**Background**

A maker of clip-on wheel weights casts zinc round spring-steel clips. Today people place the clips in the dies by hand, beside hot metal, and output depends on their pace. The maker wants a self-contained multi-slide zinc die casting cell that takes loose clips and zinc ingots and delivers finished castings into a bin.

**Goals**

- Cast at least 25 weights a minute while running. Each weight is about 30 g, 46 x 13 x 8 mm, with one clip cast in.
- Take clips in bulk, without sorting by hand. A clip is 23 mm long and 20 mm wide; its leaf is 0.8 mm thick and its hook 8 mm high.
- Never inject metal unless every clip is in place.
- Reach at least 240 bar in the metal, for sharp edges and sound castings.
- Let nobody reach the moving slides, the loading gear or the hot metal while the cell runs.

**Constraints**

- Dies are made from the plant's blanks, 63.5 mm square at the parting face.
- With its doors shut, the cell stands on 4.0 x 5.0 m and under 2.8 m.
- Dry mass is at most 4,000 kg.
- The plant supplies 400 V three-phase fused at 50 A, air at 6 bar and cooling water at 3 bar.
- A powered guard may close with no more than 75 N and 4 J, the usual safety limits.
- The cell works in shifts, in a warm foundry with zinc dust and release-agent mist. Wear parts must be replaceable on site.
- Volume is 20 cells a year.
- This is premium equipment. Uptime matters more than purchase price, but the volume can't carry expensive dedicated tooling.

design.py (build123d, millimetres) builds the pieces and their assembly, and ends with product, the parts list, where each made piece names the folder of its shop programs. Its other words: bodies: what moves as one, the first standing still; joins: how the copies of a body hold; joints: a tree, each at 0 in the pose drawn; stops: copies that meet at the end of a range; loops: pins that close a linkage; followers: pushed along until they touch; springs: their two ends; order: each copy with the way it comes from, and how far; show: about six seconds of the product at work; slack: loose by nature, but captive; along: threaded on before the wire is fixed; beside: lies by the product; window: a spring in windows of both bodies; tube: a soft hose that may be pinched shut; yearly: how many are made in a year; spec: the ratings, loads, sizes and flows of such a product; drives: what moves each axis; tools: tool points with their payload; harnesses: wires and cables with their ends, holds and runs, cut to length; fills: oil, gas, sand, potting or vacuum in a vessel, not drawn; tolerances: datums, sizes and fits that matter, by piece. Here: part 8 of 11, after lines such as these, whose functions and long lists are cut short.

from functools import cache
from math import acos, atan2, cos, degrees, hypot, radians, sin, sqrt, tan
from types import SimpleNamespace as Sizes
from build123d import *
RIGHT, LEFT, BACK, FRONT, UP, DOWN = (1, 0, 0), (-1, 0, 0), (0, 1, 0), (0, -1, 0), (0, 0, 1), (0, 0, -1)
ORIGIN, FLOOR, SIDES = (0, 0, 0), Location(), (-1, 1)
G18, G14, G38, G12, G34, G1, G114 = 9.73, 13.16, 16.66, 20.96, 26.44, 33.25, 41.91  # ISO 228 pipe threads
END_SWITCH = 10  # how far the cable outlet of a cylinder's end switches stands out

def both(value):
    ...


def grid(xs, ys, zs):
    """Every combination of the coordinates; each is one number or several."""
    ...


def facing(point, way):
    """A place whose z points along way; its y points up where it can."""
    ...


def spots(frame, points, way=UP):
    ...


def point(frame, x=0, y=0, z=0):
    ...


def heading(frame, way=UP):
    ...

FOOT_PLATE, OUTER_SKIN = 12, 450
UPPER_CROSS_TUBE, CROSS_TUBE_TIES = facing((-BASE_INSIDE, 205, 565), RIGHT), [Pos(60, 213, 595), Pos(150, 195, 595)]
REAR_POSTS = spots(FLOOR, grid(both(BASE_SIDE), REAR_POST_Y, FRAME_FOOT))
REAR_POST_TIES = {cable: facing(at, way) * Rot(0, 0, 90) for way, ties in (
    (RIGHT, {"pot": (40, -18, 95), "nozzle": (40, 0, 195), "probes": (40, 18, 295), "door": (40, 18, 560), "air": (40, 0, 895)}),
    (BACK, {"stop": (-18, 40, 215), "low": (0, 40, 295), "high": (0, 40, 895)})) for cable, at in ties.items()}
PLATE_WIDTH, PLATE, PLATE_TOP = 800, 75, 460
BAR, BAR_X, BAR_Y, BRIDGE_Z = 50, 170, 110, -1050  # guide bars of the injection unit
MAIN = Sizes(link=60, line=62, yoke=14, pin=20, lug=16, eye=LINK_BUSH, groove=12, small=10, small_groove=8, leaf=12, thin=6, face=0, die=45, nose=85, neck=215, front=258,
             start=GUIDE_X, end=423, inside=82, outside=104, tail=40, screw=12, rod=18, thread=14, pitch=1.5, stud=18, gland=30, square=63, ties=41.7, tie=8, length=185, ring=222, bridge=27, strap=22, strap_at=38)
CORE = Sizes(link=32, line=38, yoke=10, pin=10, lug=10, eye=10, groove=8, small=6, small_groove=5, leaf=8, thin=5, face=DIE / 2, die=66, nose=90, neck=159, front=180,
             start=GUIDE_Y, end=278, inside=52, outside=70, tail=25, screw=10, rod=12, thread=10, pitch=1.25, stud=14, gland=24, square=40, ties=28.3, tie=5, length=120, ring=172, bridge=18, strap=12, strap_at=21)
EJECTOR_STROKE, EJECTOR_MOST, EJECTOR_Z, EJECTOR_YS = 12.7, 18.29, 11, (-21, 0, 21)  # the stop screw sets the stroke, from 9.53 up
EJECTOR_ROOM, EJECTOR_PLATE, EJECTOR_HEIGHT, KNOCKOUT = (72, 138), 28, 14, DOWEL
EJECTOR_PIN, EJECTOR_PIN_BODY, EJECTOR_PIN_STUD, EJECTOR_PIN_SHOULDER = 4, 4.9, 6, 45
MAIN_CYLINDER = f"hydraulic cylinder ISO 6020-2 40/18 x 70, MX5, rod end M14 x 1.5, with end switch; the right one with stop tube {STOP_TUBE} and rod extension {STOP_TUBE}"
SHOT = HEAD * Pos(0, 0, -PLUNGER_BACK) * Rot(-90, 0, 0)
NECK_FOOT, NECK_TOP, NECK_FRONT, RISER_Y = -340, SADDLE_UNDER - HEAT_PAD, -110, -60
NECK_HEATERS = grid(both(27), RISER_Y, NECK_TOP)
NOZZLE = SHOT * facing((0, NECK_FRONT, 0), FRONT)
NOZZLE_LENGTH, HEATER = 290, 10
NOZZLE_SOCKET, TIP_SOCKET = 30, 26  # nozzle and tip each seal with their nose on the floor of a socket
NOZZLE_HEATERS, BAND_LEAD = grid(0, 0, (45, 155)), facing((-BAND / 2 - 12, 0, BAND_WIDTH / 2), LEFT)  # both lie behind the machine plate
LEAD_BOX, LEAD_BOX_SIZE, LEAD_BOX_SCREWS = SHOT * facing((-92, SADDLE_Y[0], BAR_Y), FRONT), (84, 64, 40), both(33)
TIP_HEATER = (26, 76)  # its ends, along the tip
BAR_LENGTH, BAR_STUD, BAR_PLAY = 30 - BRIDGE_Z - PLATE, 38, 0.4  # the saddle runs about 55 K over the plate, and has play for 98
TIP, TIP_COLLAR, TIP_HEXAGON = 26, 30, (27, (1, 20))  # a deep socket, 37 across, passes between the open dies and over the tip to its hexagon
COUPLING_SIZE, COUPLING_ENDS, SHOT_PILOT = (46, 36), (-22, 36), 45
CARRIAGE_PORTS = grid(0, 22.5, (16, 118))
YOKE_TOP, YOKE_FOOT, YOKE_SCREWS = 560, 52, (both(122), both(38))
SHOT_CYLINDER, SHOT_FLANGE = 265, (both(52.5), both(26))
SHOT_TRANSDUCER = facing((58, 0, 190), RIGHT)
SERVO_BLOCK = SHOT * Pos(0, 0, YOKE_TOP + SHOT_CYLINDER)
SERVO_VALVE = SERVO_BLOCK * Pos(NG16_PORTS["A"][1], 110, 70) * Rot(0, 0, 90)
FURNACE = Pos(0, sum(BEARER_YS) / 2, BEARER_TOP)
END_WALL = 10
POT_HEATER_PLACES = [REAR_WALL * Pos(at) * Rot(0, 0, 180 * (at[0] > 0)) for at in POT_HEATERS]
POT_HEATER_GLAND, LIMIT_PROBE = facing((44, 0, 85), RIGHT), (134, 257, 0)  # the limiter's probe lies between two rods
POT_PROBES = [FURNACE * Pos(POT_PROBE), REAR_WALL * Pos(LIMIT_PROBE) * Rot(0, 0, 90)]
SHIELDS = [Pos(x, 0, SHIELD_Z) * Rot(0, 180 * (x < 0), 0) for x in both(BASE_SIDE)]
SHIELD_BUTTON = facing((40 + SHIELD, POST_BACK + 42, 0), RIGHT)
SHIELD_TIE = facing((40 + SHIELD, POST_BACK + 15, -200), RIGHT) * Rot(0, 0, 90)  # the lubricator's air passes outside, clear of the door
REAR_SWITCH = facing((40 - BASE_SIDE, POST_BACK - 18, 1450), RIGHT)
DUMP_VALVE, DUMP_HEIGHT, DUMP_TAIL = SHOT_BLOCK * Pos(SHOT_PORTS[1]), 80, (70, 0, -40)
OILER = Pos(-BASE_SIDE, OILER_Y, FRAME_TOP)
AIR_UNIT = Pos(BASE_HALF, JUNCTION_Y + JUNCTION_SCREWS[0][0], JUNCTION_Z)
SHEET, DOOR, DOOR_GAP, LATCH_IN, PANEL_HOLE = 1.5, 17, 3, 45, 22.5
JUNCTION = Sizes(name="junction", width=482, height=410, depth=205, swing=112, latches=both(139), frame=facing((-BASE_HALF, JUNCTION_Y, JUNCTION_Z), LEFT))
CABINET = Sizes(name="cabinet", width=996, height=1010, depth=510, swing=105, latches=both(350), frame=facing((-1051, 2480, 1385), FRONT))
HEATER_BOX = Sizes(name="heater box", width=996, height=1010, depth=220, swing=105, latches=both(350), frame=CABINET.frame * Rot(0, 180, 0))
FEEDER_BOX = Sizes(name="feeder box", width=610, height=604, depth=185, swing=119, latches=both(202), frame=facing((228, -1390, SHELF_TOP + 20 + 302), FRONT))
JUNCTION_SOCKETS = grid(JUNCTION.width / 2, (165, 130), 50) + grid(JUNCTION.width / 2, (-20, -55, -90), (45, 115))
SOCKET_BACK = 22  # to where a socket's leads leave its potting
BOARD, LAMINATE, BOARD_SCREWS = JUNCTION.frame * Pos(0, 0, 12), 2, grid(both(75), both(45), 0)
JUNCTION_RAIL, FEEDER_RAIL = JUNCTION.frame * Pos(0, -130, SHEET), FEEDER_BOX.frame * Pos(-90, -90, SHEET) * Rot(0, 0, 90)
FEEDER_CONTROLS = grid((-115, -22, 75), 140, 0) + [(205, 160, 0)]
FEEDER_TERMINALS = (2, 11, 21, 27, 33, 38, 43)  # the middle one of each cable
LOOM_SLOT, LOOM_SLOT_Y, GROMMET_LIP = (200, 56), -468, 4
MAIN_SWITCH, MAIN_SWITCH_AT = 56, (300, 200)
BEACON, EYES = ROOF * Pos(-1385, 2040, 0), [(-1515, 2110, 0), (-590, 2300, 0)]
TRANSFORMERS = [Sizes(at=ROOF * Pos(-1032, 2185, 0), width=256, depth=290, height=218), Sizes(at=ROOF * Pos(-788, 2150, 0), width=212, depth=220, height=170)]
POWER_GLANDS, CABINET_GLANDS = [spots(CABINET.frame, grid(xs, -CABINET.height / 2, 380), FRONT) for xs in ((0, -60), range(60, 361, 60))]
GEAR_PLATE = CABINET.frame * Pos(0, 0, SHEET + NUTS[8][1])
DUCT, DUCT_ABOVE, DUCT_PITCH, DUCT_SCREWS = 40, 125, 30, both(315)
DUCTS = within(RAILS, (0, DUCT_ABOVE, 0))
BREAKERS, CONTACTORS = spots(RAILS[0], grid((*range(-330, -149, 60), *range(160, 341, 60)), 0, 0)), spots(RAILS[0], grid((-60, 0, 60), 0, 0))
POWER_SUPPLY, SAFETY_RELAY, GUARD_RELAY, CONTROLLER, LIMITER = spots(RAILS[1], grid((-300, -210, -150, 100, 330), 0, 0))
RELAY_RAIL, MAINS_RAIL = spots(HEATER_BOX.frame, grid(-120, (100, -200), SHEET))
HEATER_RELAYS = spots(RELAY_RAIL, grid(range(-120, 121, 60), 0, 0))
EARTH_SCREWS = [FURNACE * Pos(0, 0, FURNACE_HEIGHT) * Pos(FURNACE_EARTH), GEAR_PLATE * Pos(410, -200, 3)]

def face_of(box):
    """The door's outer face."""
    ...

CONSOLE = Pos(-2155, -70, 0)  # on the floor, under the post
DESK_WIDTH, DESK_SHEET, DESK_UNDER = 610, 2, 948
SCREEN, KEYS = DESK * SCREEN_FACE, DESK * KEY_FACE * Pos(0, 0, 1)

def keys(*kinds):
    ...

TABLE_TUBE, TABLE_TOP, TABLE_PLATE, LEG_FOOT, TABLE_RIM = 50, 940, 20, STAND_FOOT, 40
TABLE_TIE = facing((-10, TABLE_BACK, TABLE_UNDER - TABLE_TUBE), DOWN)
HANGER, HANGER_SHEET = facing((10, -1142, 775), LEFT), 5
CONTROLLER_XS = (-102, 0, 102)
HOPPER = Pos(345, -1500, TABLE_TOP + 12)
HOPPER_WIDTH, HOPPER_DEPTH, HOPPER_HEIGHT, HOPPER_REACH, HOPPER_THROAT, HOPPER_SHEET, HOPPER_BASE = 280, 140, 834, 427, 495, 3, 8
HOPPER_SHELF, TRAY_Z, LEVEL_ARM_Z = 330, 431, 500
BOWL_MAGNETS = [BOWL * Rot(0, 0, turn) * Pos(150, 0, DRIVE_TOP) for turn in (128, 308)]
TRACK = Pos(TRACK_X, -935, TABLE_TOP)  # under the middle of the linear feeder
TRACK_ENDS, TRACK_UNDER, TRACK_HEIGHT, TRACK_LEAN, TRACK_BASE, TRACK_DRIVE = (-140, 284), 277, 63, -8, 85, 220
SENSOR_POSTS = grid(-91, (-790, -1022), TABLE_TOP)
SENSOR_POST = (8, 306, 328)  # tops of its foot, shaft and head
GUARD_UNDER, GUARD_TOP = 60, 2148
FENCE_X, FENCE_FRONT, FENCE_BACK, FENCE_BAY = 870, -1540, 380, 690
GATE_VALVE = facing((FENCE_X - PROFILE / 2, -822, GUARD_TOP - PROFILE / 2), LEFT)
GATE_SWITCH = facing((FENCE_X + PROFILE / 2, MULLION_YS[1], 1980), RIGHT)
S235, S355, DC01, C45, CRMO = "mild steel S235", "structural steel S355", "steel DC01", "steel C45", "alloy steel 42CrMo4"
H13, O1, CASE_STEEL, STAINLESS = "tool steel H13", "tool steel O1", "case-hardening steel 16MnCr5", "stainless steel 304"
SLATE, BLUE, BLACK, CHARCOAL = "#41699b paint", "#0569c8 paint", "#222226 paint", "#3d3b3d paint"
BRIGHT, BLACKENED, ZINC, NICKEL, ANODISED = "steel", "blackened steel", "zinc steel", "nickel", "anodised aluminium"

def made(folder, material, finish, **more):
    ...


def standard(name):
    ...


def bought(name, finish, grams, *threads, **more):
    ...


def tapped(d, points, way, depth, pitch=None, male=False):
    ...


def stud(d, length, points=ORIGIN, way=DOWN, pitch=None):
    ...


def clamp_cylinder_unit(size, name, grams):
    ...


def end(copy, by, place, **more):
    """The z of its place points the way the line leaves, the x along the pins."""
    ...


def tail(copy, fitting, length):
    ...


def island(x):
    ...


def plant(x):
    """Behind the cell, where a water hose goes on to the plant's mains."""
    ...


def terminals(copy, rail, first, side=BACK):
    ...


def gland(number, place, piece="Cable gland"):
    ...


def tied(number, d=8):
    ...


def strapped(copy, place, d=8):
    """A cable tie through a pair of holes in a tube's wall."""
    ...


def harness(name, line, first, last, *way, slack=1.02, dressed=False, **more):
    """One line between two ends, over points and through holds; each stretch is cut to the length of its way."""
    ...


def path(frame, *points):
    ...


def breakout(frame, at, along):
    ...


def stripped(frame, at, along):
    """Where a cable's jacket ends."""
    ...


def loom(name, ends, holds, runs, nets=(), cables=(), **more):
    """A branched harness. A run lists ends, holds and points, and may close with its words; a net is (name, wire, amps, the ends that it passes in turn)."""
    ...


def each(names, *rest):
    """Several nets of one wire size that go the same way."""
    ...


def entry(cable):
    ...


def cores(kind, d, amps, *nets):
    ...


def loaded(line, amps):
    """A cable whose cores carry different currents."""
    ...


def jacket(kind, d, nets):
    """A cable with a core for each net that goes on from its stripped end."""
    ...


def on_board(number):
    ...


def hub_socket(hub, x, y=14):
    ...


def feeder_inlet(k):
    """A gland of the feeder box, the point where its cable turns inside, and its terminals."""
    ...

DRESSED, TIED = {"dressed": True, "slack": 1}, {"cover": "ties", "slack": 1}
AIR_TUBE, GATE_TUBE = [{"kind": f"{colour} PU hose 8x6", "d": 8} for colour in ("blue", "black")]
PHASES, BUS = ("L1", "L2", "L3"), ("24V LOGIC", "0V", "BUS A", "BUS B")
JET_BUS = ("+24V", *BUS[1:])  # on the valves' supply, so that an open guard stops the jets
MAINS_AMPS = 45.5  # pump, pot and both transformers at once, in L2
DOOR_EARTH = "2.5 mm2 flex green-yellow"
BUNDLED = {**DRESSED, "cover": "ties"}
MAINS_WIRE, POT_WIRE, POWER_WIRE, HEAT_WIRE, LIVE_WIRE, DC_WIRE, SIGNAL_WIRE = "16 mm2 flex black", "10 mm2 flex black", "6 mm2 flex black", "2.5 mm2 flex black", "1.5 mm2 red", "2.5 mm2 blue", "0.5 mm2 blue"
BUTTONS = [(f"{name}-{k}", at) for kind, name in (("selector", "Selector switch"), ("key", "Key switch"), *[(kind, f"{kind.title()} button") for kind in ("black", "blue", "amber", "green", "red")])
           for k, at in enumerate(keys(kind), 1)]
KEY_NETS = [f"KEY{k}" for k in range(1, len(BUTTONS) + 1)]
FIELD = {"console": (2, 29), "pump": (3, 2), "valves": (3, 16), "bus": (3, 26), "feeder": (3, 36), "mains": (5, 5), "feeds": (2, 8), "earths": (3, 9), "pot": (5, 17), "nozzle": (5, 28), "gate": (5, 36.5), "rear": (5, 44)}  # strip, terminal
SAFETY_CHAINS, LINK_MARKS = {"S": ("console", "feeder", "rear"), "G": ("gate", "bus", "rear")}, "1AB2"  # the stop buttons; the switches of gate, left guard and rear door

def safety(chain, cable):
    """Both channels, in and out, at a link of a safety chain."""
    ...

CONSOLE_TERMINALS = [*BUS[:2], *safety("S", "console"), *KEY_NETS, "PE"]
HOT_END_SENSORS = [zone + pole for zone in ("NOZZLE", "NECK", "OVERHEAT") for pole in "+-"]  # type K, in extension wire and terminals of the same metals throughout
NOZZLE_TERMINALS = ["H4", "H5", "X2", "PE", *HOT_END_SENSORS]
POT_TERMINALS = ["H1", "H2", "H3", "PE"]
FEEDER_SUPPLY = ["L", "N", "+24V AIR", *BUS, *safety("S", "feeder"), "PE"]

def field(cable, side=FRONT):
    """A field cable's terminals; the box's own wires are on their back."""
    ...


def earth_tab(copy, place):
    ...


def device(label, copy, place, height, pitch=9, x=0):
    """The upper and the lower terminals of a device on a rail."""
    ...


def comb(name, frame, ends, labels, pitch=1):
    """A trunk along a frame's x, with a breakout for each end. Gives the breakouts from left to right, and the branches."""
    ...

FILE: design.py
def cabinet_loom():
    ends = {cable: field(cable, BACK) for cable in FIELD}
    for cable, nets in (("console", CONSOLE_TERMINALS), ("nozzle", NOZZLE_TERMINALS), ("pot", POT_TERMINALS), ("feeder", FEEDER_SUPPLY), ("bus", [*BUS, *safety("G", "bus")]), ("gate", ["GATE", "0V", *safety("G", "gate")]),
                        ("rear", [*safety("S", "rear"), *safety("G", "rear")])):
        ends[cable]["nets"] = nets
    for letter, name, places, height, pitch in (("Q", "Circuit breaker", BREAKERS, 90, 18), ("K", "Contactor", CONTACTORS, 85, 10), ("V", "Heater relay", HEATER_RELAYS, 100, 20)):
        for k, place in enumerate(places, 1):
            ends |= device(f"{letter}{k}", f"{name}-{k}", place, height, pitch)
    ends |= device("supply", "Power supply-1", POWER_SUPPLY, 125) | device("safety", "Safety relay-1", SAFETY_RELAY, 100, 7)
    ends |= device("guards", "Safety relay-2", GUARD_RELAY, 100, 7) | device("limiter", "Temperature limiter-1", LIMITER, 100, 7)
    ends |= device("cpu", "Controller-1", CONTROLLER, 100, 5, -130) | device("outputs", "Controller-1", CONTROLLER, 100, 5, 20)
    holds, runs, trunks = {}, [], []
    lanes = [*DUCTS, *spots(RELAY_RAIL, grid(0, (110, -110), 0)), MAINS_RAIL * Pos(0, 100, 0)]
    for k, lane in enumerate(lanes):
        near = [label for label, place in ends.items() if min(lanes, key=lambda other: abs(point(other.inverse(), *place["at"])[1]) + 1000 * (point(other.inverse(), *place["at"])[2] < 0)) is lane]
        breakouts, branches = comb(f"lane {k + 1}", lane, ends, near, DUCT_PITCH)
        holds, runs, trunks = holds | breakouts, runs + branches, [*trunks, list(breakouts)]
    holds |= {f"left {k}": breakout(DUCTS[k], (-440, -30, 30), BACK) for k in (1, 2)} | {f"right {k}": breakout(lanes[k], (220, -30, 25), BACK) for k in (4, 5)}
    holds |= {"wall": tied(16, 18), "door": tied(17, 18), "roof": breakout(CABINET.frame, (263, 440, 200), UP), "beacon fork": breakout(CABINET.frame, (60, 440, 295), LEFT)}
    switch = face_of(HEATER_BOX) * Pos(*MAIN_SWITCH_AT, -38)
    holds["switch"] = breakout(switch, (-190, 0, 0), RIGHT)
    holds["phases"], ends["phases in"] = breakout(HEATER_BOX.frame, (-380, -200, 20), LEFT), field("feeds")
    ends |= {f"switch {word}": end("Main switch-1", "ferrule", switch * facing((0, side[1] * MAIN_SWITCH / 2, 0), side), pitch=18) for word, side in (("in", BACK), ("out", FRONT))}
    runs += [["switch", *path(switch, (-110, side * 115, 0), (0, side * 115, 0)), f"switch {word}", BUNDLED] for word, side in (("in", 1), ("out", -1))]
    ends |= {"earth": end("Screw M6x16-13", "ring M6", EARTH_SCREWS[1] * facing(ORIGIN, BACK), row=heading(GEAR_PLATE)),
             "door earth": earth_tab("Heater box door-1", face_of(HEATER_BOX) * facing((-290, 150, -SHEET), DOWN)),
             "cooler": end("Cabinet cooler-1", "screw", CABINET.frame * facing((CABINET.width / 2, 230, 315), LEFT)), "beacon": end("Beacon base-1", "screw", BEACON * facing((0, 0, -15), DOWN)),
             **{f"T{k}": end(f"{name} transformer-1", "screw", unit.at * facing(ORIGIN, DOWN)) for k, (name, unit) in enumerate(zip(("Heater", "Control"), TRANSFORMERS), 1)}}
    runs += [[*run, BUNDLED] for run in (
        ["left 2", "left 1", *path(DUCTS[0], (-440, -30, 35), (-400, 0, 30)), *trunks[0]],
        ["left 1", point(DUCTS[1], -400, 0, 22), *trunks[1]], ["left 2", point(DUCTS[2], -400, 0, 22), *trunks[2]],
        ["left 2", *path(CABINET.frame, (-440, -380, 50), (-380, LOOM_SLOT_Y, 50), (-110, LOOM_SLOT_Y, 50), (-50, LOOM_SLOT_Y, 0)), *path(HEATER_BOX.frame, (50, LOOM_SLOT_Y, 50), (100, -400, 40)), "right 5", "right 4",
         point(lanes[3], 220, 0, 22), *trunks[3][::-1]],
        ["right 4", *trunks[4][::-1]], ["right 5", *trunks[5][::-1], point(HEATER_BOX.frame, -330, -110, 22), "phases", point(HEATER_BOX.frame, -440, -180, 17), "wall"],
        ["door", point(switch, -280), "switch"], ["roof", point(TRANSFORMERS[1].at, 0, 0, -60), "T2"], ["roof", point(CABINET.frame, 420, 240, 315), "cooler"],
        ["roof", "beacon fork", point(TRANSFORMERS[0].at, 0, 0, -60), "T1"], ["beacon fork", point(BEACON, 0, 0, -65), "beacon"])]
    runs += [[trunks[0][-1], *path(CABINET.frame, (375, 405, 35), (340, 440, 90), (263, 440, 130)), "roof", {**BUNDLED, "slack": 0.9}],
             [trunks[2][-1], *path(DUCTS[2], (385, 0, 22), (410, -25, 15)), "earth", {**BUNDLED, "slack": 0.94}]]
    # The switched phases leave the trunk and lie by themselves, so that they keep cool
    runs.append(["phases", *path(HEATER_BOX.frame, (-380, -420, 40), (-110, LOOM_SLOT_Y, 50), (-50, LOOM_SLOT_Y, 0)), *path(CABINET.frame, (50, LOOM_SLOT_Y, 70), (-40, -455, 115), (-210, -440, 110), (-260, -410, 60)), "phases in", BUNDLED])
    runs.append(["wall", *path(HEATER_BOX.frame, (-450, 0, 50), (-465, 120, 130), (-460, 200, 200)), "door", {"slack": 1.15, "cover": "spiral"}])
    runs.append(["door", point(face_of(HEATER_BOX), -310, 175, -50), "door earth"])
    switched = [f"1{phase}" for phase in PHASES]
    # Each phase has a group of bridged terminals, one for each wire
    nets, terminal = each(PHASES, MAINS_WIRE, MAINS_AMPS, "mains", "switch in"), iter(f"feeds.{k}" for k in range(1, 11))
    for net, first, breakers in zip(switched, (1, 4, 8), ((1, 2, 3), (1, 2, 3, 4), (1, 2, 4))):
        nets.append((net, MAINS_WIRE, MAINS_AMPS, "switch out", f"phases in.{first}"))
        nets += [(net, POT_WIRE, (14.5, 21, 8, 5)[k - 1], next(terminal), f"Q{k} in") for k in breakers]
    for k, (phase, motor) in enumerate(zip(PHASES, "UVW"), 1):
        nets += [(f"2{phase}", POWER_WIRE, 14.5, "Q1 out", "K1 in"), (motor, POWER_WIRE, 14.5, "K1 out", "pump"),
                 (f"3{phase}", POT_WIRE, 21, "Q2 out", "K2 in"), (f"4{phase}", POT_WIRE, 21, "K2 out", f"V{k} in"), (f"H{k}", POT_WIRE, 21, f"V{k} out", "pot")]
    nets += [*each(("5L1", "5L2"), HEAT_WIRE, 8, "Q3 out", "K3 in"), *each(("6L1", "6L2"), HEAT_WIRE, 8, "K3 out", "T1"),
             ("X1", HEAT_WIRE, 8.7, "T1", "Q5 in.1"), ("X1", HEAT_WIRE, 5.2, "T1", "Q5 in.2"), ("X4", HEAT_WIRE, 8.7, "Q5 out", "V4 in"), ("X5", HEAT_WIRE, 5.2, "Q5 out", "V5 in"),
             ("H4", HEAT_WIRE, 8.7, "V4 out", "nozzle"), ("H5", HEAT_WIRE, 5.2, "V5 out", "nozzle"), ("X2", POWER_WIRE, 14, "T1", "nozzle"),
             *each(("7L2", "7L3"), HEAT_WIRE, 5, "Q4 out", "T2"), ("Y1", HEAT_WIRE, 4.2, "T2", "Q6 in.1"), ("Y1", HEAT_WIRE, 4.4, "T2", "Q6 in.2"),
             ("Y2", LIVE_WIRE, 2.2, "cooler", "Q6 out", "supply in"), ("L", LIVE_WIRE, 4.4, "Q6 out", "feeder"), ("N", HEAT_WIRE, 6.6, "cooler", "T2", "supply in", "feeder")]
    # Heat, beacon and controls stay alive. A stop button cuts 24V RUN (pump contactor, gate valve) and all behind it; an open guard cuts only the oil and air valves
    nets += [("24V", DC_WIRE, 10, "Q7 in.1", "supply out", "Q8 in"), ("24V", DC_WIRE, 4, "supply out.3", "Q7 in.2"),
             ("24V LOGIC", DC_WIRE, 4, "console", "Q7 out", "bus", "feeder"), ("24V CPU", DC_WIRE, 4, "safety in", "guards in", "cpu in", "outputs in", "limiter in", "Q7 out"),
             ("24V DRIVES", DC_WIRE, 9, "Q8 out", "safety in"), ("24V RUN", DC_WIRE, 9, "safety out", "guards in", "outputs in"), ("+24V", DC_WIRE, 8, "Q7 in.3", "guards out", "valves"),
             ("+24V AIR", SIGNAL_WIRE, 0.5, "Q7 out", "feeder"),
             ("0V", DC_WIRE, 10, "console", "guards in", "safety in", "supply out", "cpu in", "valves", "bus", "feeder"), *each(BUS[2:], SIGNAL_WIRE, 0.1, "cpu in", "bus", "feeder"),
             ("0V", SIGNAL_WIRE, 1, "K1 out", "K2 out", "K3 out", "limiter in", "outputs in", *[f"V{k} out" for k in range(5, 0, -1)], "gate"),
             ("COIL1", SIGNAL_WIRE, 0.2, "outputs in", "K1 in"), *[(f"HEAT{k}", SIGNAL_WIRE, 0.02, "outputs out", f"V{k} in") for k in range(1, 6)],
             ("GATE", SIGNAL_WIRE, 0.1, "outputs out", "gate")]
    for k in (2, 3):  # the limiter's contacts lie in the coils of both heater contactors
        nets += [(f"HEAT ON{k}", SIGNAL_WIRE, 0.2, "outputs in", "limiter in"), (f"COIL{k}", SIGNAL_WIRE, 0.2, "limiter out", f"K{k} in")]
    for letter, relay in (("S", "safety out"), ("G", "guards out")):
        chain = [relay, *SAFETY_CHAINS[letter], relay]
        nets += [(f"{letter}{channel}{mark}", SIGNAL_WIRE, 0.05, *chain[k : k + 2]) for channel in (1, 2) for k, mark in enumerate(LINK_MARKS)]
    # The earth terminals are joined by their rails; one pole of each derived supply is bonded to them
    nets += [("PE", "16 mm2 flex green-yellow", 0, "mains", "earth"), ("PE", DOOR_EARTH, 0, "mains", "door earth"), ("PE", DOOR_EARTH, 0, "T1", "T2", "cooler", "supply in", "console", "pump", "feeder", "earths.4"),
             ("X2>PE", DOOR_EARTH, 0, "T1", "earths.1"), ("N>PE", DOOR_EARTH, 0, "T2", "earths.2"), ("0V>PE", DOOR_EARTH, 0, "supply out.4", "earths.3")]
    return loom("Cabinet", ends, holds, runs, nets, [("outputs in", "beacon", cores("grey 4x0.5 cable", 5.5, 0.3, "GREEN", "AMBER", "RED", "0V")),
                                                     ("cpu out", "console", cores("grey 13x0.14 cable", 6, 0.01, *KEY_NETS)),
                                                     ("outputs out", "nozzle", cores("green 4x0.22 screened thermocouple cable", 4, 0, *HOT_END_SENSORS[:4])),
                                                     ("limiter out", "nozzle", cores("green 2x0.22 screened thermocouple cable", 3.5, 0, *HOT_END_SENSORS[4:]))])


def junction_socket(number):
    return end(f"Panel socket-{number}", "lead", JUNCTION.frame * facing(JUNCTION_SOCKETS[number - 1], LEFT) * Pos(0, 0, SOCKET_BACK))

def junction_loom():
    ends = {label: terminals("Terminal strip-1", JUNCTION_RAIL, first, FRONT) for label, first in (("hub", 31), ("valves", 36), ("bus", 43))}
    holds, runs = comb("strip", JUNCTION_RAIL * Pos(0, -62, 20), ends, ends)
    runs, trunk = [[run[0], run[2], DRESSED] for run in runs], list(holds)
    ends |= {"guard": junction_socket(3), "jets": junction_socket(4), **{f"J{k}": {**on_board(k), "at": point(BOARD, 78, y, 6)} for k, y in ((11, 25), (12, -20))}}
    holds["fork"] = breakout(JUNCTION.frame, (185, -60, 18), BACK)
    runs += [[*run, BUNDLED] for run in ([*trunk, point(JUNCTION.frame, 185, -185, 30), "fork"], ["fork", point(BOARD, 115, -20, 6), "J12"], ["fork", "guard"], ["fork", point(JUNCTION.frame, 160, -25, 105), "jets"], ["fork", point(BOARD, 125, 25, 6), "J11"])]
    return loom("Junction box", ends, holds, runs, [
        ("+24V", "1.5 mm2 blue", 8, "valves", "J11.1"), ("0V", "1.5 mm2 blue", 8, "valves", "J11.2"), *[(net, SIGNAL_WIRE, 0.2, "hub", "bus", f"J12.{k}") for k, net in enumerate(BUS, 1)],
        *each(safety("G", "bus"), SIGNAL_WIRE, 0.05, "bus", "guard"), *each(JET_BUS[:2], SIGNAL_WIRE, 0.3, "valves", "jets"), *each(JET_BUS[2:], SIGNAL_WIRE, 0.1, "hub", "jets")])


def oil_switch_loom():
    ends = {"level": junction_socket(1), "filter": junction_socket(2), "J14": {**on_board(14), "at": point(BOARD, -78, -10, 6)}}
    runs = [["fork", *path(JUNCTION.frame, (100, 60, 6), (-125, 60, 6), (-125, -10, 18)), "J14", DRESSED],
            *[["fork", point(JUNCTION.frame, 195, *at[1:]), label, DRESSED] for label, at in zip(("level", "filter"), JUNCTION_SOCKETS)]]
    return loom("Oil switches", ends, {"fork": breakout(JUNCTION.frame, (160, 60, 12), RIGHT)}, runs,
                [("FUSED", SIGNAL_WIRE, 0.01, "level", "J14.1", "filter"), ("LEVEL", SIGNAL_WIRE, 0.01, "level", "J14.2"), ("FILTER", SIGNAL_WIRE, 0.01, "filter", "J14.3")])


def console_loom():
    places = {**dict(BUTTONS), "Stop button-1": keys("stop")[0]}
    ends = {copy: end(copy, "ferrule", KEYS * facing((x, y, -45), DOWN), pitch=5) for copy, (x, y, _) in places.items()}
    ends |= {"strip": {**field("console"), "nets": CONSOLE_TERMINALS}, "jacket": stripped(CONSOLE, (-12, 0, DESK_UNDER + 10), UP), "screen": end("Panel PC-1", "pluggable 3.81 3", SCREEN * facing((-60, -138, -25), FRONT))}
    holds = {f"column {x:.0f}": breakout(KEYS, (x - 15, 25, -90), RIGHT) for x in sorted({x for x, _, _ in places.values()})}
    runs = [["desk", point(KEYS, -150, 60, -90), *holds, BUNDLED], *[[f"column {x:.0f}", point(KEYS, x, y, -78), copy, DRESSED] for copy, (x, y, _) in places.items()],
            ["jacket", "desk", point(SCREEN, -60, -190, -25), "screen", DRESSED], ["strip", (-1185, 2420, 1050), (-1120, 2200, 1010), "gland"],
            ["gland", (-1111, 2110, 500), (-1130, 2120, 120), (-1050, 1980, 10), (-790, 1900, 8), (-745, 1600, 8), (-740, 890, 8), (-905, 755, 8), (-1250, 713, 8), (-1700, 710, 8), (-1980, 560, 8), (-2135, 70, 8), *path(CONSOLE, (-8, 0, 80), (-8, 0, 200)), "jacket", {"slack": 0.97}]]
    holds |= {"gland": gland(2, POWER_GLANDS[1], "Power gland"), "desk": breakout(CONSOLE, (-12, 0, DESK_UNDER + 45), UP)}
    core = "0.5 mm2 blue"
    nets = [*each(BUS[:2], core, 2.7, "jacket", "screen"), ("24V LOGIC", core, 0.1, "screen", *[copy for copy, _ in sorted(BUTTONS, key=lambda button: button[1])]),
            *[(net, core, 0.01, "jacket", copy) for net, (copy, _) in zip(KEY_NETS, BUTTONS)], *each(safety("S", "console"), core, 0.05, "jacket", "Stop button-1"), ("PE", "0.5 mm2 green-yellow", 0, "jacket", "screen")]
    return loom("Console", ends, holds, runs, nets, [("strip", "jacket", jacket("black 20x0.5 cable", 12, nets))], after="@console")


def on_rear_post(side, tie, d=8):
    return strapped(f"Rear post-{side}", REAR_POSTS[side - 1] * REAR_POST_TIES[tie], d)


def to_the_machine(cable, shift):
    """From the heater box's entry over the floor, under the rear door and up inside the left rear post."""
    (x, y, _), post = entry(cable)["at"], on_rear_post(1, cable)["at"][1]
    return [(x + 2 * shift, y + shift, 300), (x + 60 + 5 * shift, y - 170 + 3 * shift, 12), (-520 + 3 * shift, 2150, 12), (-300 + shift, 1600, 12), (-285 + shift, post + 45, 110), (-285 + shift, post, 320), (-305, post, 640)]


def pot_loom():
    """The wires run in flexible steel conduit down between the two rows of heaters, and into each terminal head. Each row is a star."""
    glands, rows = [at * POT_HEATER_GLAND for at in POT_HEATER_PLACES], ((1, 2, 3), (4, 5, 6))
    ends = {f"heater {k}": end(f"Pot heater-{k}", "screw", at, pitch=7) for k, at in enumerate(glands, 1)}
    holds = {f"tap {k}": breakout(FLOOR, (0, at.position.Y, at.position.Z + 55), DOWN) for k, at in enumerate(glands[:3], 1)}
    branch, trunk = [{**DRESSED, "cover": f"grey conduit {bore}"} for bore in (10, 14)]
    runs = [[f"tap {level}", point(glands[k - 1], 0, 0, 80), f"heater {k}", branch] for row in rows for level, k in enumerate(row, 1)]
    ends |= {"strip": {**field("pot"), "nets": POT_TERMINALS}, "jacket": stripped(FURNACE, (-170, 467, 435), RIGHT), "earth": end("Screw M6x16-12", "ring M6", EARTH_SCREWS[0] * facing(ORIGIN, BACK), row=UP)}
    holds |= {"entry": entry("pot"), "post": on_rear_post(1, "pot", 14), "fork": breakout(FURNACE, (-130, 467, 435), RIGHT)}
    runs += [["strip", "entry", *to_the_machine("pot", 0), "post", (-320, 1345, 970), (-270, 1310, 1065), "jacket"], ["jacket", "fork", trunk],
             ["fork", *path(FURNACE, (-95, 440, 430), (-150, 405, 420)), "earth", {**DRESSED, "slack": 0.93}],
             ["fork", point(FURNACE, 0, 467, 435), "tap 3", {**trunk, "slack": 0.91}], ["tap 3", "tap 2", "tap 1", trunk]]
    hot, amps = "4 mm2 PTFE white", 10.5
    nets = [(f"STAR{n}", hot, amps, *[f"heater {k}" for k in row]) for n, row in enumerate(rows, 1)]
    for k, across in zip(*rows):
        nets += [(f"H{k}", hot, 2 * amps, "jacket", f"heater {k}"), (f"H{k}", hot, amps, f"heater {k}", f"heater {across}")]
    nets.append(("PE", "4 mm2 PTFE green-yellow", 0, "jacket", "earth"))
    return loom("Pot heaters", ends, holds, runs, nets, [("strip", "jacket", jacket("grey 4x4 silicone cable", 14, nets))])


def nozzle_supply():
    """A hot-runner cable: four power cores and three screened thermocouple pairs."""
    cable = cores("grey 10x2.5 silicone flex cable", 14, 0, *NOZZLE_TERMINALS)
    cable["cores"] = [[net, a, b, f"{colour} 0.5 mm2" if net in HOT_END_SENSORS else colour, {"H4": 8.7, "H5": 5.2, "X2": 14}.get(net, 0)] for net, a, b, colour, _ in cable["cores"]]
    box = end("Heater lead box-1", "screw", LEAD_BOX * facing((0, LEAD_BOX_SIZE[1] / 2, 18), BACK), pitch=5, row=heading(LEAD_BOX, RIGHT))
    return harness("Nozzle supply", cable, field("nozzle"), box, entry("nozzle"), *to_the_machine("nozzle", 30), on_rear_post(1, "nozzle", 14), (-310, 1350, 1040), (-310, 1260, 1180),
                   *path(SHOT, (-250, 220, 200), (-220, 20, 280), (-160, -110, 320), (-95, -148, 250)))


def nozzle_loom():
    """The heaters' own leads, nickel in mica and glass braid for 550 C, stand clear of the hot steel."""
    tip = NOZZLE_LENGTH + TIP_HEATER[0] + 10
    ends = {f"nozzle {k}": end(f"Nozzle heater-{k}", "lead", NOZZLE * Pos(at) * BAND_LEAD) for k, at in enumerate(NOZZLE_HEATERS, 1)}
    ends |= {f"neck {k}": end(f"Gooseneck heater-{k}", "lead", SHOT * Pos(at) * Pos(0, 0, 20)) for k, at in enumerate(NECK_HEATERS, 1)}
    ends |= {"nozzle 3": end("Tip heater-1", "lead", NOZZLE * facing((-TIP / 2 - 4, 0, tip), LEFT)),
             "box": end("Heater lead box-1", "screw", LEAD_BOX * Pos(0, 0, LEAD_BOX_SIZE[2]), pitch=5, nets=NOZZLE_TERMINALS)}
    holds = {"fork": breakout(NOZZLE, (-92, 110, 135), UP), "ring": breakout(NOZZLE, (-80, 40, 190), FRONT)}
    runs = [["box", "fork", point(NOZZLE, -88, 100, 185), "ring", DRESSED], ["ring", *path(NOZZLE, (-70, 22, 205), (-45, 16, 245), (-46, 0, 290), (-46, 0, tip)), "nozzle 3", DRESSED],
            ["fork", *path(NOZZLE, (-100, 75, 150), (-100, 20, 110), (-85, 0, 95)), "nozzle 1", DRESSED], ["ring", *path(NOZZLE, (-95, 15, 195), (-85, 0, 205)), "nozzle 2", DRESSED],
            *[["fork", *path(SHOT, (-75, -275, 135), (x, -230, 185), (x, y - 10, 185)), f"neck {k}", DRESSED] for k, (x, y, _) in enumerate(NECK_HEATERS, 1)]]
    hot = "1 mm2 mica-glass white"
    zones = {"nozzle": ("H4", (3.48, 3.48, 1.74)), "neck": ("H5", (2.6, 2.6))}
    nets = [(net, hot, amps, "box", f"{zone} {k}") for zone, (live, loads) in zones.items() for net in (live, "X2") for k, amps in enumerate(loads, 1)]
    nets += [(net, "0.22 mm2 mica-glass green", 0, "box", ("nozzle 3", "neck 2", "nozzle 1")[k // 2]) for k, net in enumerate(HOT_END_SENSORS)]
    return loom("Nozzle heaters", ends, holds, runs, [*nets, ("PE", "1.5 mm2 mica-glass green-yellow", 0, "box", "neck 1")])


def probe_loom():
    """The bath's probe goes to the controller, the chamber's to the limiter."""
    x, y, _ = point(CABINET_GLANDS[3])
    ends = {label: end(f"Pot thermocouple-{k}", "lead", at * facing((0, 17, 40), BACK)) for k, (label, at) in enumerate(zip(("bath", "chamber"), POT_PROBES), 1)}
    ends |= {label: end(copy, "pluggable 3.81 2", at, fitted_in_place=True, keyed="marked")
             for label, copy, at in (("controller", "Controller-1", CONTROLLER * Pos(120, 0, 80)), ("limiter", "Temperature limiter-1", LIMITER * Pos(0, 0, 80)))}
    holds = {"deck": breakout(FLOOR, (-130, 1262, 1105), LEFT), "post": on_rear_post(1, "probes"), "gland": gland(18, CABINET_GLANDS[3]), "fork": breakout(FLOOR, (x, y + 60, 1300), UP)}
    runs = [["bath", (-60, 1200, 1115), "deck"], ["chamber", (-60, 1257, 920), (-45, 1257, 1010), (-70, 1260, 1090), "deck"], ["fork", "controller", {"slack": 1.05}], ["fork", "limiter", {"slack": 1.05}],
            ["deck", (-220, 1280, 1110), (-290, 1370, 1085), "post", (-325, 1400, 780), (-312, 1400, 640), (-305, 1400, 250), (-305, 1470, 50), (-380, 1640, 6), (x + 60, 2000, 6), (x, y + 20, 200), "gland", "fork"]]
    return loom("Pot thermocouples", ends, holds, runs, cables=[(a, b, cores("green 2x0.5 screened thermocouple cable", 4.5, 0, f"{net}+", f"{net}-"))
                                                                for a, b, net in (("bath", "controller", "BATH"), ("chamber", "limiter", "LIMIT"))])


def feeder_loom():
    face, box = face_of(FEEDER_BOX), FEEDER_BOX.frame
    controls = dict(zip(("Green button-3", "Blue button-3", "Stop button-2", "Main switch-2"), FEEDER_CONTROLS))
    ends = {label: terminals("Terminal strip-4", FEEDER_RAIL, FEEDER_TERMINALS[k], FRONT) for k, label in enumerate(("island", "supply", "hub 1", "hub 2", "drive 1", "drive 2", "drive 3"))}
    ends["supply"]["nets"] = FEEDER_SUPPLY
    holds, runs = comb("strip", FEEDER_RAIL * Pos(0, -90, 0), ends, ends)
    taps = {f"behind {copy}": breakout(face, (x - 15, 60, -50), RIGHT) for copy, (x, _, _) in controls.items()}
    runs += [[*holds, *path(box, (0, 110, 22), (-150, 110, 15)), "fork", *path(box, (-285, 110, 20), (-293, 115, 135)), "wall", {**BUNDLED, "slack": 0.97}], ["fork", point(box, -250, 160, 88), "fan", DRESSED],
             ["door", *path(face, (-235, -250, -15), (-180, -250, -20)), "earth tap", point(face, -180, 60, -50), *taps, {**BUNDLED, "slack": 0.97}], ["earth tap", point(face, -155, 0, -60), "door earth"],
             ["wall", point(box, -255, -65, 140), "door", {"cover": "spiral", "slack": 1.24}],
             *[[f"behind {copy}", point(face, x, y - 10, -95), copy, DRESSED] for copy, (x, y, _) in controls.items()]]
    holds |= {**taps, "fork": breakout(box, (-190, 95, 14), LEFT), "wall": tied(18), "door": tied(19), "earth tap": breakout(face, (-180, -60, -20), BACK)}
    ends |= {copy: end(copy, "ferrule", face * facing((x, y, -60 if "Main" in copy else -45), DOWN), pitch=5) for copy, (x, y, _) in controls.items()}
    ends["fan"] = end("Filter fan-1", "lead", box * facing((-FEEDER_BOX.width / 2, 160, 88), RIGHT))
    ends["door earth"] = earth_tab("Feeder box door-1", face * facing((-150, 10, -SHEET), DOWN))
    return loom("Feeder box", ends, holds, runs, [
        *each("LN", "1 mm2 red", 4.4, "supply", "Main switch-2"), *each(("1L", "1N"), "1 mm2 red", 4.4, "Main switch-2", "drive 3", "drive 2", "drive 1"),
        ("24V LOGIC", SIGNAL_WIRE, 1, "island", "supply", "hub 1", "hub 2", "fan", "Green button-3", "Blue button-3"), ("0V", SIGNAL_WIRE, 1, "island", "supply", "hub 1", "hub 2", "fan"),
        *each(BUS[2:], SIGNAL_WIRE, 0.1, "island", "supply", "hub 1", "hub 2"), *each(safety("S", "feeder"), SIGNAL_WIRE, 0.05, "supply", "Stop button-2"), ("+24V AIR", SIGNAL_WIRE, 0.5, "island", "supply"),
        ("PE", DOOR_EARTH, 0, "supply", "door earth"), ("FEED", SIGNAL_WIRE, 0.01, "Green button-3", "hub 1"), ("RESET", SIGNAL_WIRE, 0.01, "Blue button-3", "hub 1")])


def to_the_controller(name, line, unit, way, k, x):
    """From the rear post over the floor, and through a gland to a plug on the controller's front."""
    gland_x, gland_y, _ = point(CABINET_GLANDS[k])
    return harness(name, line, unit, end("Controller-1", f"pluggable 3.81 {len(line['cores'])}", CONTROLLER * Pos(x, 0, 80), fitted_in_place=True), *way,
                   (-378, 1475, 760), (-395, 1520, 560), (-420 - 12 * k, 1560, 200), (-470 - 12 * k, 1680, 6), (gland_x + 60, 2000, 6), (gland_x, gland_y + 20, 200), gland(15 + k, CABINET_GLANDS[k]), (gland_x, gland_y + 100, 1400))


def to_a_drive(k):
    """Down through the table to the output of a feeder controller."""
    return [(62 + 12 * k, -1318, 960), (62 + 12 * k, -1318, 880), (30, -1325, 690), point(HANGER, CONTROLLER_XS[k] + 60, -110, 20)], end(f"Feeder controller-{k + 1}", "screw", HANGER * facing((CONTROLLER_XS[k] + 20, -52, 20), FRONT))


SENSOR_CABLE, MAGNET_CABLE = {"kind": "grey sensor cable M12", "d": 5, "amps": 0.1}, cores("yellow 3x0.75 cable", 6, 1.1, "U1", "U2", "PE")
GATE_WIRING = loom(
    "Gate", {"strip": field("gate"), "coil": end("Gate valve-1", "lead", GATE_VALVE * facing((90, 80, -16), FRONT)), "switch": end("Gate switch-2", "lead", GATE_SWITCH * facing((0, 44, 7), BACK)),
             "air": tail("Air unit-1", AIR_UNIT * facing((92, -28, 35), BACK), 0), "valve": tail("Gate valve-1", GATE_VALVE * Pos(65, 100, 0), 0)},
    {"entry": entry("gate"), **{f"tie {k}": tied(19 + k, 13) for k in range(1, 6)}, "foot": breakout(FLOOR, (FENCE_X, FENCE_BACK + 93, 120), UP),
     "fork": breakout(FLOOR, (FENCE_X, FENCE_BACK + 93, GUARD_TOP - 60), UP), "lintel": breakout(FLOOR, (830, -800, 2110), FRONT)},
    [["strip", "entry", {"slack": 1.002}], ["entry", (-950, 2560, 200), (-760, 2560, 6), (-400, 2480, 6), (450, 1900, 6), (FENCE_X, 900, 6), (FENCE_X, 540, 6), "foot", {**TIED, "slack": 0.97}], ["foot", "tie 1", "tie 2", "tie 3", "fork", TIED],
     ["air", (525, 200, 430), (600, 370, 170), (730, 490, 30), (850, 500, 30), "foot", {"slack": 1}],
     ["fork", (862, 465, 2150), (835, 420, 2165), (832, 350, 2135), "tie 4", "tie 5", "lintel", TIED], ["fork", (897, 475, 2160), (897, 380, 2125), (897, -100, 2125), "switch", DRESSED],
     ["lintel", (826, -880, 2110), (838, -912, 2160), "coil", {"slack": 1}], ["lintel", (815, -870, 2120), (775, -895, 2170), (790, -890, 2225), "valve", {"slack": 1}]],
    cables=[("strip", "coil", cores("grey 2x0.5 cable", 5, 0.1, "GATE", "0V")), ("strip", "switch", cores("grey 4x0.34 cable", 5, 0.05, *safety("G", "gate"))), ("air", "valve", {"kind": "grey PU hose 8x6", "d": 8})])
REAR_WIRING = loom(
    "Rear guard", {"strip": field("rear"), "stop": end("Stop button-3", "screw", SHIELDS[0] * SHIELD_BUTTON * facing((0, 10, -35), BACK), pitch=4),
                   "switch": end("Gate switch-3", "lead", REAR_SWITCH * facing((0, -44, 7), FRONT))},
    {"entry": entry("rear"), "fork": breakout(FLOOR, (-360, 1495, 560), UP), "outside": on_rear_post(1, "stop", 5), "inside": on_rear_post(1, "door", 5)},
    [["strip", "entry", {"slack": 1.002}], ["entry", (-965, 2570, 200), (-770, 2590, 6), (-400, 2400, 6), (-340, 1700, 6), (-355, 1520, 120), "fork", {**TIED, "slack": 0.98}],
     ["fork", (-385, 1485, 700), (-393, 1435, 800), "outside", (-385, 1458, 1030), "stop", DRESSED],
     ["fork", (-345, 1490, 690), (-329, 1455, 711), (-329, 1412, 711), (-331, 1411, 1100), "inside", "switch", {**DRESSED, "slack": 0.99}]],
    cables=[("strip", label, cores("grey 4x0.34 cable", 5, 0.05, *safety(chain, "rear"))) for label, chain in (("stop", "S"), ("switch", "G"))])
BOWL_WIRING = loom(
    "Bowl magnets", {"drive": to_a_drive(0)[1], **{f"magnet {k}": end(f"Bowl magnet-{k}", "lead", at * facing((33, 0, 40), RIGHT)) for k, at in enumerate(BOWL_MAGNETS, 1)}},
    {"fork": breakout(FLOOR, (110, -1290, TABLE_TOP + 20), RIGHT)},
    [["fork", *to_a_drive(0)[0], "drive"], ["fork", (150, -1240, 950), (95, -1020, 950), (150, -900, 1020), "magnet 1"], ["fork", (380, -1335, 950), (480, -1315, 1020), "magnet 2"]],
    cables=[("drive", f"magnet {k}", MAGNET_CABLE) for k in (1, 2)])
HIDDEN_WIRING = [
    cabinet_loom(), junction_loom(), oil_switch_loom(), console_loom(), pot_loom(), probe_loom(), nozzle_supply(), nozzle_loom(), feeder_loom(), GATE_WIRING, REAR_WIRING, BOWL_WIRING,
    loom("Cabinet door earth", {"wall": earth_tab("Cabinet shell-1", CABINET.frame * facing((SHEET - CABINET.width / 2, -300, CABINET.depth - 70), RIGHT)),
                                "door": earth_tab("Cabinet door-1", face_of(CABINET) * facing((60 - CABINET.width / 2, -80, -SHEET), DOWN))},
         {}, [["wall", *path(CABINET.frame * Pos(-CABINET.width / 2, 0, CABINET.depth), (70, -290, -70), (80, -170, -80)), "door", {"slack": 1.25}]], [("PE", DOOR_EARTH, 0, "wall", "door")]),
    harness("Mains", cores("black 4x16 cable", 22, MAINS_AMPS, *PHASES, "PE"), field("mains"), {"by": "open", "at": (-850, 2900, 10), "out": FRONT}, entry("mains"), (-891, 2550, 250), (-880, 2680, 15)),
    loom("Feeder supply", {"strip": field("feeder"), "box": feeder_inlet(1)[2]},
         {"out": gland(20, CABINET_GLANDS[5]), "base": strapped("Upper cross tube-1", CROSS_TUBE_TIES[1], 9), "table": strapped("Table back rail-2", TABLE_TIE, 9), "in": feeder_inlet(1)[0]},
         [["strip", (-615, 2420, 1050), (-685, 2200, 1010), "out", {"slack": 1.01}],
          ["out", (-695, 2110, 200), (-650, 1950, 5), (-250, 1650, 5), (100, 1250, 5), (140, 900, 40), (100, 620, 400), (0, 350, 500), (-40, 160, 500), (0, 130, 590), "base", {"slack": 1}],
          ["base", (230, 150, 610), (210, 20, 690), (-70, -560, 830), (-90, -670, 855), "table", {"slack": 1}],
          ["table", (60, -760, 855), (70, -1200, 820), (30, -1340, 650), (-20, -1360, 400), (-140, -1365, 355), (-160, -1430, 359), "in", feeder_inlet(1)[1], "box", {"slack": 1}]],
         cables=[("strip", "box", loaded(cores("yellow 12x0.75 cable", 9, 0.1, *FEEDER_SUPPLY), {"L": 4.4, "N": 4.4, "+24V AIR": 0.5, "24V LOGIC": 1, "0V": 1.5}))]),
    harness("Shot transducers", cores("grey 4x0.5 screened cable", 5.5, 0.1, "+24V", "0V", "STROKE", "PRESSURE"), end("Shot cylinder-1", "lead", SHOT * Pos(0, 0, YOKE_TOP) * SHOT_TRANSDUCER * Pos(0, 0, END_SWITCH)),
            end("Servo valve-1", "M12 4", SERVO_VALVE * facing((0, -28, 120), FRONT)), *path(SERVO_BLOCK, (125, 0, -55), (135, 20, 80), (125, 95, 180))),
    to_the_controller("Servo valve", cores("grey 8x0.5 screened flex cable", 8, 1, "+24V", "0V", "SET+", "SET-", "SPOOL", "STROKE", "PRESSURE", "PE"), end("Servo valve-1", "lead", SERVO_VALVE * facing((38, 0, 120), RIGHT)),
                      [(-40, 1280, 2080), (-300, 1440, 1850), on_rear_post(1, "high"), on_rear_post(1, "low")], 4, 170),
    harness("Track magnet", MAGNET_CABLE, end("Track magnet-1", "lead", TRACK * facing((29, 0, TRACK_BASE + 130), RIGHT)), to_a_drive(1)[1], (60, -950, 1120), (65, -1020, 975), (65, -1130, 955), (62, -1260, 975), *to_a_drive(1)[0]),
    *[harness(f"Track sensor {k}", SENSOR_CABLE, end(f"Track sensor-{k}", "lead", facing((x + 19, y + 7, z + SENSOR_POST[2] + 70), BACK)), hub_socket(2, 22 * k - 33),
              (x + 12, y + 45, z + 340), (x, y + 40, z + 130), (x - 90, -730, z + 70)) for k, (x, y, z) in enumerate(SENSOR_POSTS, 1)],
    harness("Clip level", SENSOR_CABLE, end("Level sensor-1", "lead", HOPPER * facing((8 - HOPPER_WIDTH / 2, 480, LEVEL_ARM_Z), FRONT)), hub_socket(1, 11),
            (213, -1070, 1452), (213, -1110, 1437), (202, -1160, 1437), (202, -1345, 1437), (202, -1345, 965), (85, -1338, 965), (85, -1338, 895), (-20, -1338, 895), (-20, -1040, 895), (-20, -1020, 855),
            (-60, -900, 855), (-115, -860, 820), (-115, -860, 719), slack=0.95, dressed=True),
    harness("Plant air", {"kind": "blue PU hose 12x8", "d": 12}, tail("Air unit-1", AIR_UNIT * facing((40, -28, 50), BACK), 0), plant(600), (470, 250, 400), (560, 500, 8), (600, 1600, 8)),
    harness("Feeder air", AIR_TUBE, tail("Air unit-1", AIR_UNIT * facing((25, -45, 20), DOWN), 0), island(70), (465, 70, 290), (490, -80, 240), (430, -400, 240), (335, -700, 290), (110, -1100, 440)),
    harness("Lubricator air", AIR_TUBE, tail("Air unit-1", AIR_UNIT * facing((22, -28, 65), BACK), 0), tail("Lubricator-1", OILER * facing((0, 150, 55), BACK), 0),
            (440, 200, 530), (435, 400, 560), (435, 1300, 600), (435, 1425, 700), strapped("Side shield-2", SHIELDS[1] * SHIELD_TIE), (424, 1390, 1480), on_rear_post(2, "air"),
            (410, 1380, 1730), (250, 1375, 1760), (-280, 1360, 1750), slack=1),
]


product = {
    "name": "Multi-slide zinc die casting cell",
    "yearly": 20,
    "pieces": {
        "Foot plate": made("foot_plate", S235, SLATE, threads=tapped(16, (0, 0, FOOT_PLATE / 2), DOWN, FOOT_PLATE)),
        "Base post": made("base_post", S235, SLATE),
        "Base rail": made("base_rail", S235, SLATE),
        "Inner skin": made("inner_skin", S235, SLATE),
        "Low cross tube": made("low_cross_tube", S235, SLATE),
        "Square cross tube": made("square_cross_tube", S235, SLATE),
        "Upper cross tube": made("upper_cross_tube", S235, SLATE),
        "Outer skin": made("outer_skin", S235, SLATE),
        "Base cap": made("base_cap", S235, SLATE),
        "Pedestal tube": made("pedestal_tube", S235, SLATE),
        "Pedestal pad": made("pedestal_pad", S235, SLATE),
        "Pedestal cap": made("pedestal_cap", S235, SLATE),
        "Machine foot": bought("levelling foot M16, pad 128", CHARCOAL, 1500, stud(16, 160, (0, 0, 213))),
        "Nut M16": standard("ISO4032 M16"),
        "Furnace floor": made("furnace_floor", S235, CHARCOAL),
        "Furnace side": made("furnace_side", S235, CHARCOAL),
        "Floor lining": made("floor_lining", "ceramic fibre board", "white"),
        "Roof lining": made("roof_lining", "ceramic fibre board", "white"),
        "Side lining": made("side_lining", "ceramic fibre board", "white"),
        "End lining": made("end_lining", "ceramic fibre board", "white"),
        "Furnace end": made("furnace_end", S235, CHARCOAL),
        "Furnace deck": made("furnace_deck", S235, CHARCOAL),
        "Screw M6x16": standard("ISO4762 M6x16"),
        "Melt pot": made("melt_pot", "cast iron", "cast iron"),
        "Pot heater": bought("radiant heating element 30 x 760, 230 V 2420 W with terminal head IP54", STAINLESS, 1900, stud(G1, END_WALL)),
        "Probe bridge": made("probe_bridge", STAINLESS, STAINLESS),
        "Pot thermocouple": bought("duplex thermocouple type K, 200 long", STAINLESS, 250, stud(G14, 8)),
        "Pot lid": made("pot_lid", STAINLESS, STAINLESS),
        "Frame sole": made("frame_sole", S355, BLACK),
        "Frame cheek": made("frame_cheek", S355, BLACK),
        "Rear post": made("rear_post", S355, BLACK),
        "Frame rail": made("frame_rail", S355, BLACK),
        "Frame cross tube": made("frame_cross_tube", S355, BLACK),
        "Bar bridge": made("bar_bridge", S355, BLACK),
        "Hose boom": made("hose_boom", S235, BLACK),
        "Guard bracket": made("guard_bracket", S235, CHARCOAL),
        "Screw M12x35": standard("ISO4762 M12x35"),
        "Wiring duct": bought("wiring duct 40 x 40 x 400", "#c9cbcf plastic", 180),
        "Machine plate": made("machine_plate", C45, BLACKENED, threads=tapped(36, grid(both(BAR_X), BAR_Y, -PLATE), UP, 40)),
        "Screw M16x80": standard("ISO4762 M16x80"),
        "Carriage cylinder": bought("hydraulic cylinder ISO 6020-2 32/14 x 12, special rod end M10 x 54", BLACK, 1700, tapped(G14, CARRIAGE_PORTS, FRONT, 9)),
        "Carriage rod": bought("hydraulic cylinder ISO 6020-2 32/14 x 12, special rod end M10 x 54", "chrome", 240, stud(10, 54)),
        "Screw M8x25": standard("ISO4762 M8x25"),
        "Small hose end": bought("hose end G1/4", ZINC, 70, stud(G14, 7)),
        "Gooseneck": made("gooseneck", H13, BLACKENED, threads=tapped(36, (0, NECK_FRONT, 0), BACK, NOZZLE_SOCKET - 4)),
        "Channel plug": standard("ISO4026 M16x16"),
        "Shot sleeve": made("shot_sleeve", H13, BRIGHT),
        "Gooseneck heater": bought("screw-in cartridge heater 10 x 180, 230 V 600 W with thermocouple", STAINLESS, 130, stud(G14, 10)),
        "Saddle": made("saddle", C45, BLACKENED),
        "Saddle bush": made("saddle_bush", "bronze CuSn12", "bronze"),
        "Grease nipple": bought("grease nipple DIN 71412 M6", ZINC, 3, stud(6, 5.5)),
        "Guide bar": made("guide_bar", C45, "chrome", threads=stud(36, BAR_STUD)),
        "Nut M10": standard("ISO4032 M10"),
        "Nozzle body": made("nozzle_body", H13, BLACKENED, threads=stud(36, NOZZLE_SOCKET - 6) + tapped(20, (0, 0, NOZZLE_LENGTH), DOWN, TIP_SOCKET - 4)),
        "Nozzle heater": bought("hinged mineral band heater 70 x 100, 230 V 800 W with thermocouple", STAINLESS, 520),
        "Tip heater": bought("clamp-on coil heater 26 x 50, 230 V 400 W with thermocouple", STAINLESS, 110),
        "Heater lead box": bought("die-cast terminal box 84 x 64 x 40 with ceramic terminals and glands", "aluminium", 260),
        "Insulating pad": made("insulating_pad", "mica sheet", "#b5ad98 plastic"),
        "Nozzle tip": made("nozzle_tip", H13, BRIGHT, threads=stud(20, TIP_SOCKET - 6)),
        "Plunger": made("plunger", H13, BRIGHT),
        "Plunger ring": made("plunger_ring", H13, BRIGHT),
        "Plunger coupling": made("plunger_coupling", CRMO, BLACKENED, threads=tapped(20, ORIGIN, UP, COUPLING_ENDS[1])),
        "Shot yoke": made("shot_yoke", S355, BLACK),
        "Shot cylinder": bought("hydraulic shot cylinder 50.8/25.4 x 60 with transducer", BLACK, 8500, tapped(10, grid(both(26), both(26), SHOT_CYLINDER), DOWN, 22), tapped(G34, (0, -38, 40), BACK, 16)),
        "Shot rod": bought("hydraulic shot cylinder 50.8/25.4 x 60 with transducer", "chrome", 1560, stud(20, 28)),
        "O-ring": {"bought": "ORING 18x2.5", "material": "rubber NBR"},
        "Servo block": made("servo_block", C45, BLACKENED),
        "Servo valve": bought("servo valve NG16 24 V", BLACK, 11600),
        "Dump valve": bought("hydraulic quick-exhaust valve G3/4 with hose end DN25", BLACK, 1900, stud(G34, 15), tapped(G34, (0, 0, DUMP_HEIGHT), DOWN, 16)),
        "Screw M6x40": standard("ISO4762 M6x40"),
        "Large hose end": bought("hose end G3/4", ZINC, 300, stud(G34, 13)),
        "Large hose elbow": bought("hose end 90 degrees G3/4", ZINC, 450, stud(G34, 13)),
        "Side shield": made("side_shield", DC01, BLACK),
        "Dowel pin": bought("hardened dowel pin DIN 6325, 14 m6 x 45", BRIGHT, 54, material="bearing steel 100Cr6"),
        "Crosshead guide": made("crosshead_guide", CRMO, NICKEL),
        "Wear plate": made("wear_plate", O1, BRIGHT),
        "Screw M4x10": standard("ISO4762 M4x10"),
        "Main bracket": made("main_bracket", C45, BLACKENED),
        "Core bracket": made("core_bracket", C45, NICKEL),
        "Screw M10x35": standard("ISO4762 M10x35"),
        "Main tail block": made("main_tail_block", CRMO, BLACKENED),
        "Main shim": made("main_shim", C45, BRIGHT),
        "Link bush": made("link_bush", "bronze CuAl10", "bronze"),
        "Main cylinder": clamp_cylinder_unit(MAIN, MAIN_CYLINDER, 3600),
        "Main cylinder rod": bought(MAIN_CYLINDER, "chrome", 370, stud(MAIN.thread, MAIN.stud, pitch=MAIN.pitch)),
        "Main rod yoke": made("main_rod_yoke", CRMO, BRIGHT),
        "Main rear link": made("main_rear_link", CRMO, BLACKENED),
        "Main end pin": made("main_end_pin", H13, BRIGHT),
        "E-clip 12": standard("DIN6799 12"),
        "Main front link": made("main_front_link", CRMO, BRIGHT),
        "Main drive link": made("main_drive_link", CRMO, BRIGHT),
        "Main knee pin": made("main_knee_pin", H13, BRIGHT),
        "Main yoke pin": made("main_yoke_pin", CASE_STEEL, BRIGHT),
        "E-clip 8": standard("DIN6799 8"),
        "Ejector shank": made("ejector_shank", H13, BRIGHT),
        "Plain shank": made("plain_shank", H13, BRIGHT),
        "Ejector plate": made("ejector_plate", CRMO, BRIGHT, threads=tapped(4, grid(-EJECTOR_PLATE / 2, EJECTOR_YS, 0), RIGHT, EJECTOR_PIN_STUD)),
        "Ejector spring": made("ejector_spring", "spring steel", BRIGHT),
        "Ejector pin": made("ejector_pin", H13, BRIGHT, threads=stud(4, EJECTOR_PIN_STUD)),
        "Ejector die": made("ejector_die", H13, BRIGHT),
        "Cover die": made("cover_die", H13, BRIGHT),
        "Screw M12x60": standard("ISO4762 M12x60"),
        "Core tail block": made("core_tail_block", CRMO, NICKEL),
        "Core shim": made("core_shim", C45, BRIGHT),
        "Core cylinder": clamp_cylinder_unit(CORE, "hydraulic cylinder ISO 6020-2 25/12 x 40, MX5, rod end M10 x 1.25, with end switch", 1200),
        "Core cylinder rod": bought("hydraulic cylinder ISO 6020-2 25/12 x 40, MX5, rod end M10 x 1.25, with end switch", "chrome", 105, stud(CORE.thread, CORE.stud, pitch=CORE.pitch)),
        "Screw M5x30": standard("ISO4762 M5x30"),
        "Core rod yoke": made("core_rod_yoke", CRMO, BRIGHT),
        "Core rear link": made("core_rear_link", CRMO, BLACKENED),
        "Core end pin": made("core_end_pin", CASE_STEEL, BRIGHT),
        "Core front link": made("core_front_link", CRMO, BRIGHT),
        "Core drive link": made("core_drive_link", CRMO, BRIGHT),
        "Core knee pin": made("core_knee_pin", CASE_STEEL, BRIGHT),
        "Core yoke pin": made("core_yoke_pin", CASE_STEEL, BRIGHT),
        "E-clip 5": standard("DIN6799 5"),
        "Screw M10x45": standard("ISO4762 M10x45"),
        "Core shank": made("core_shank", H13, BRIGHT),
        "Top core die": made("top_core_die", H13, BRIGHT),
        "Bottom core die": made("bottom_core_die", H13, BRIGHT),
        "Crosshead cover": made("crosshead_cover", CRMO, NICKEL),
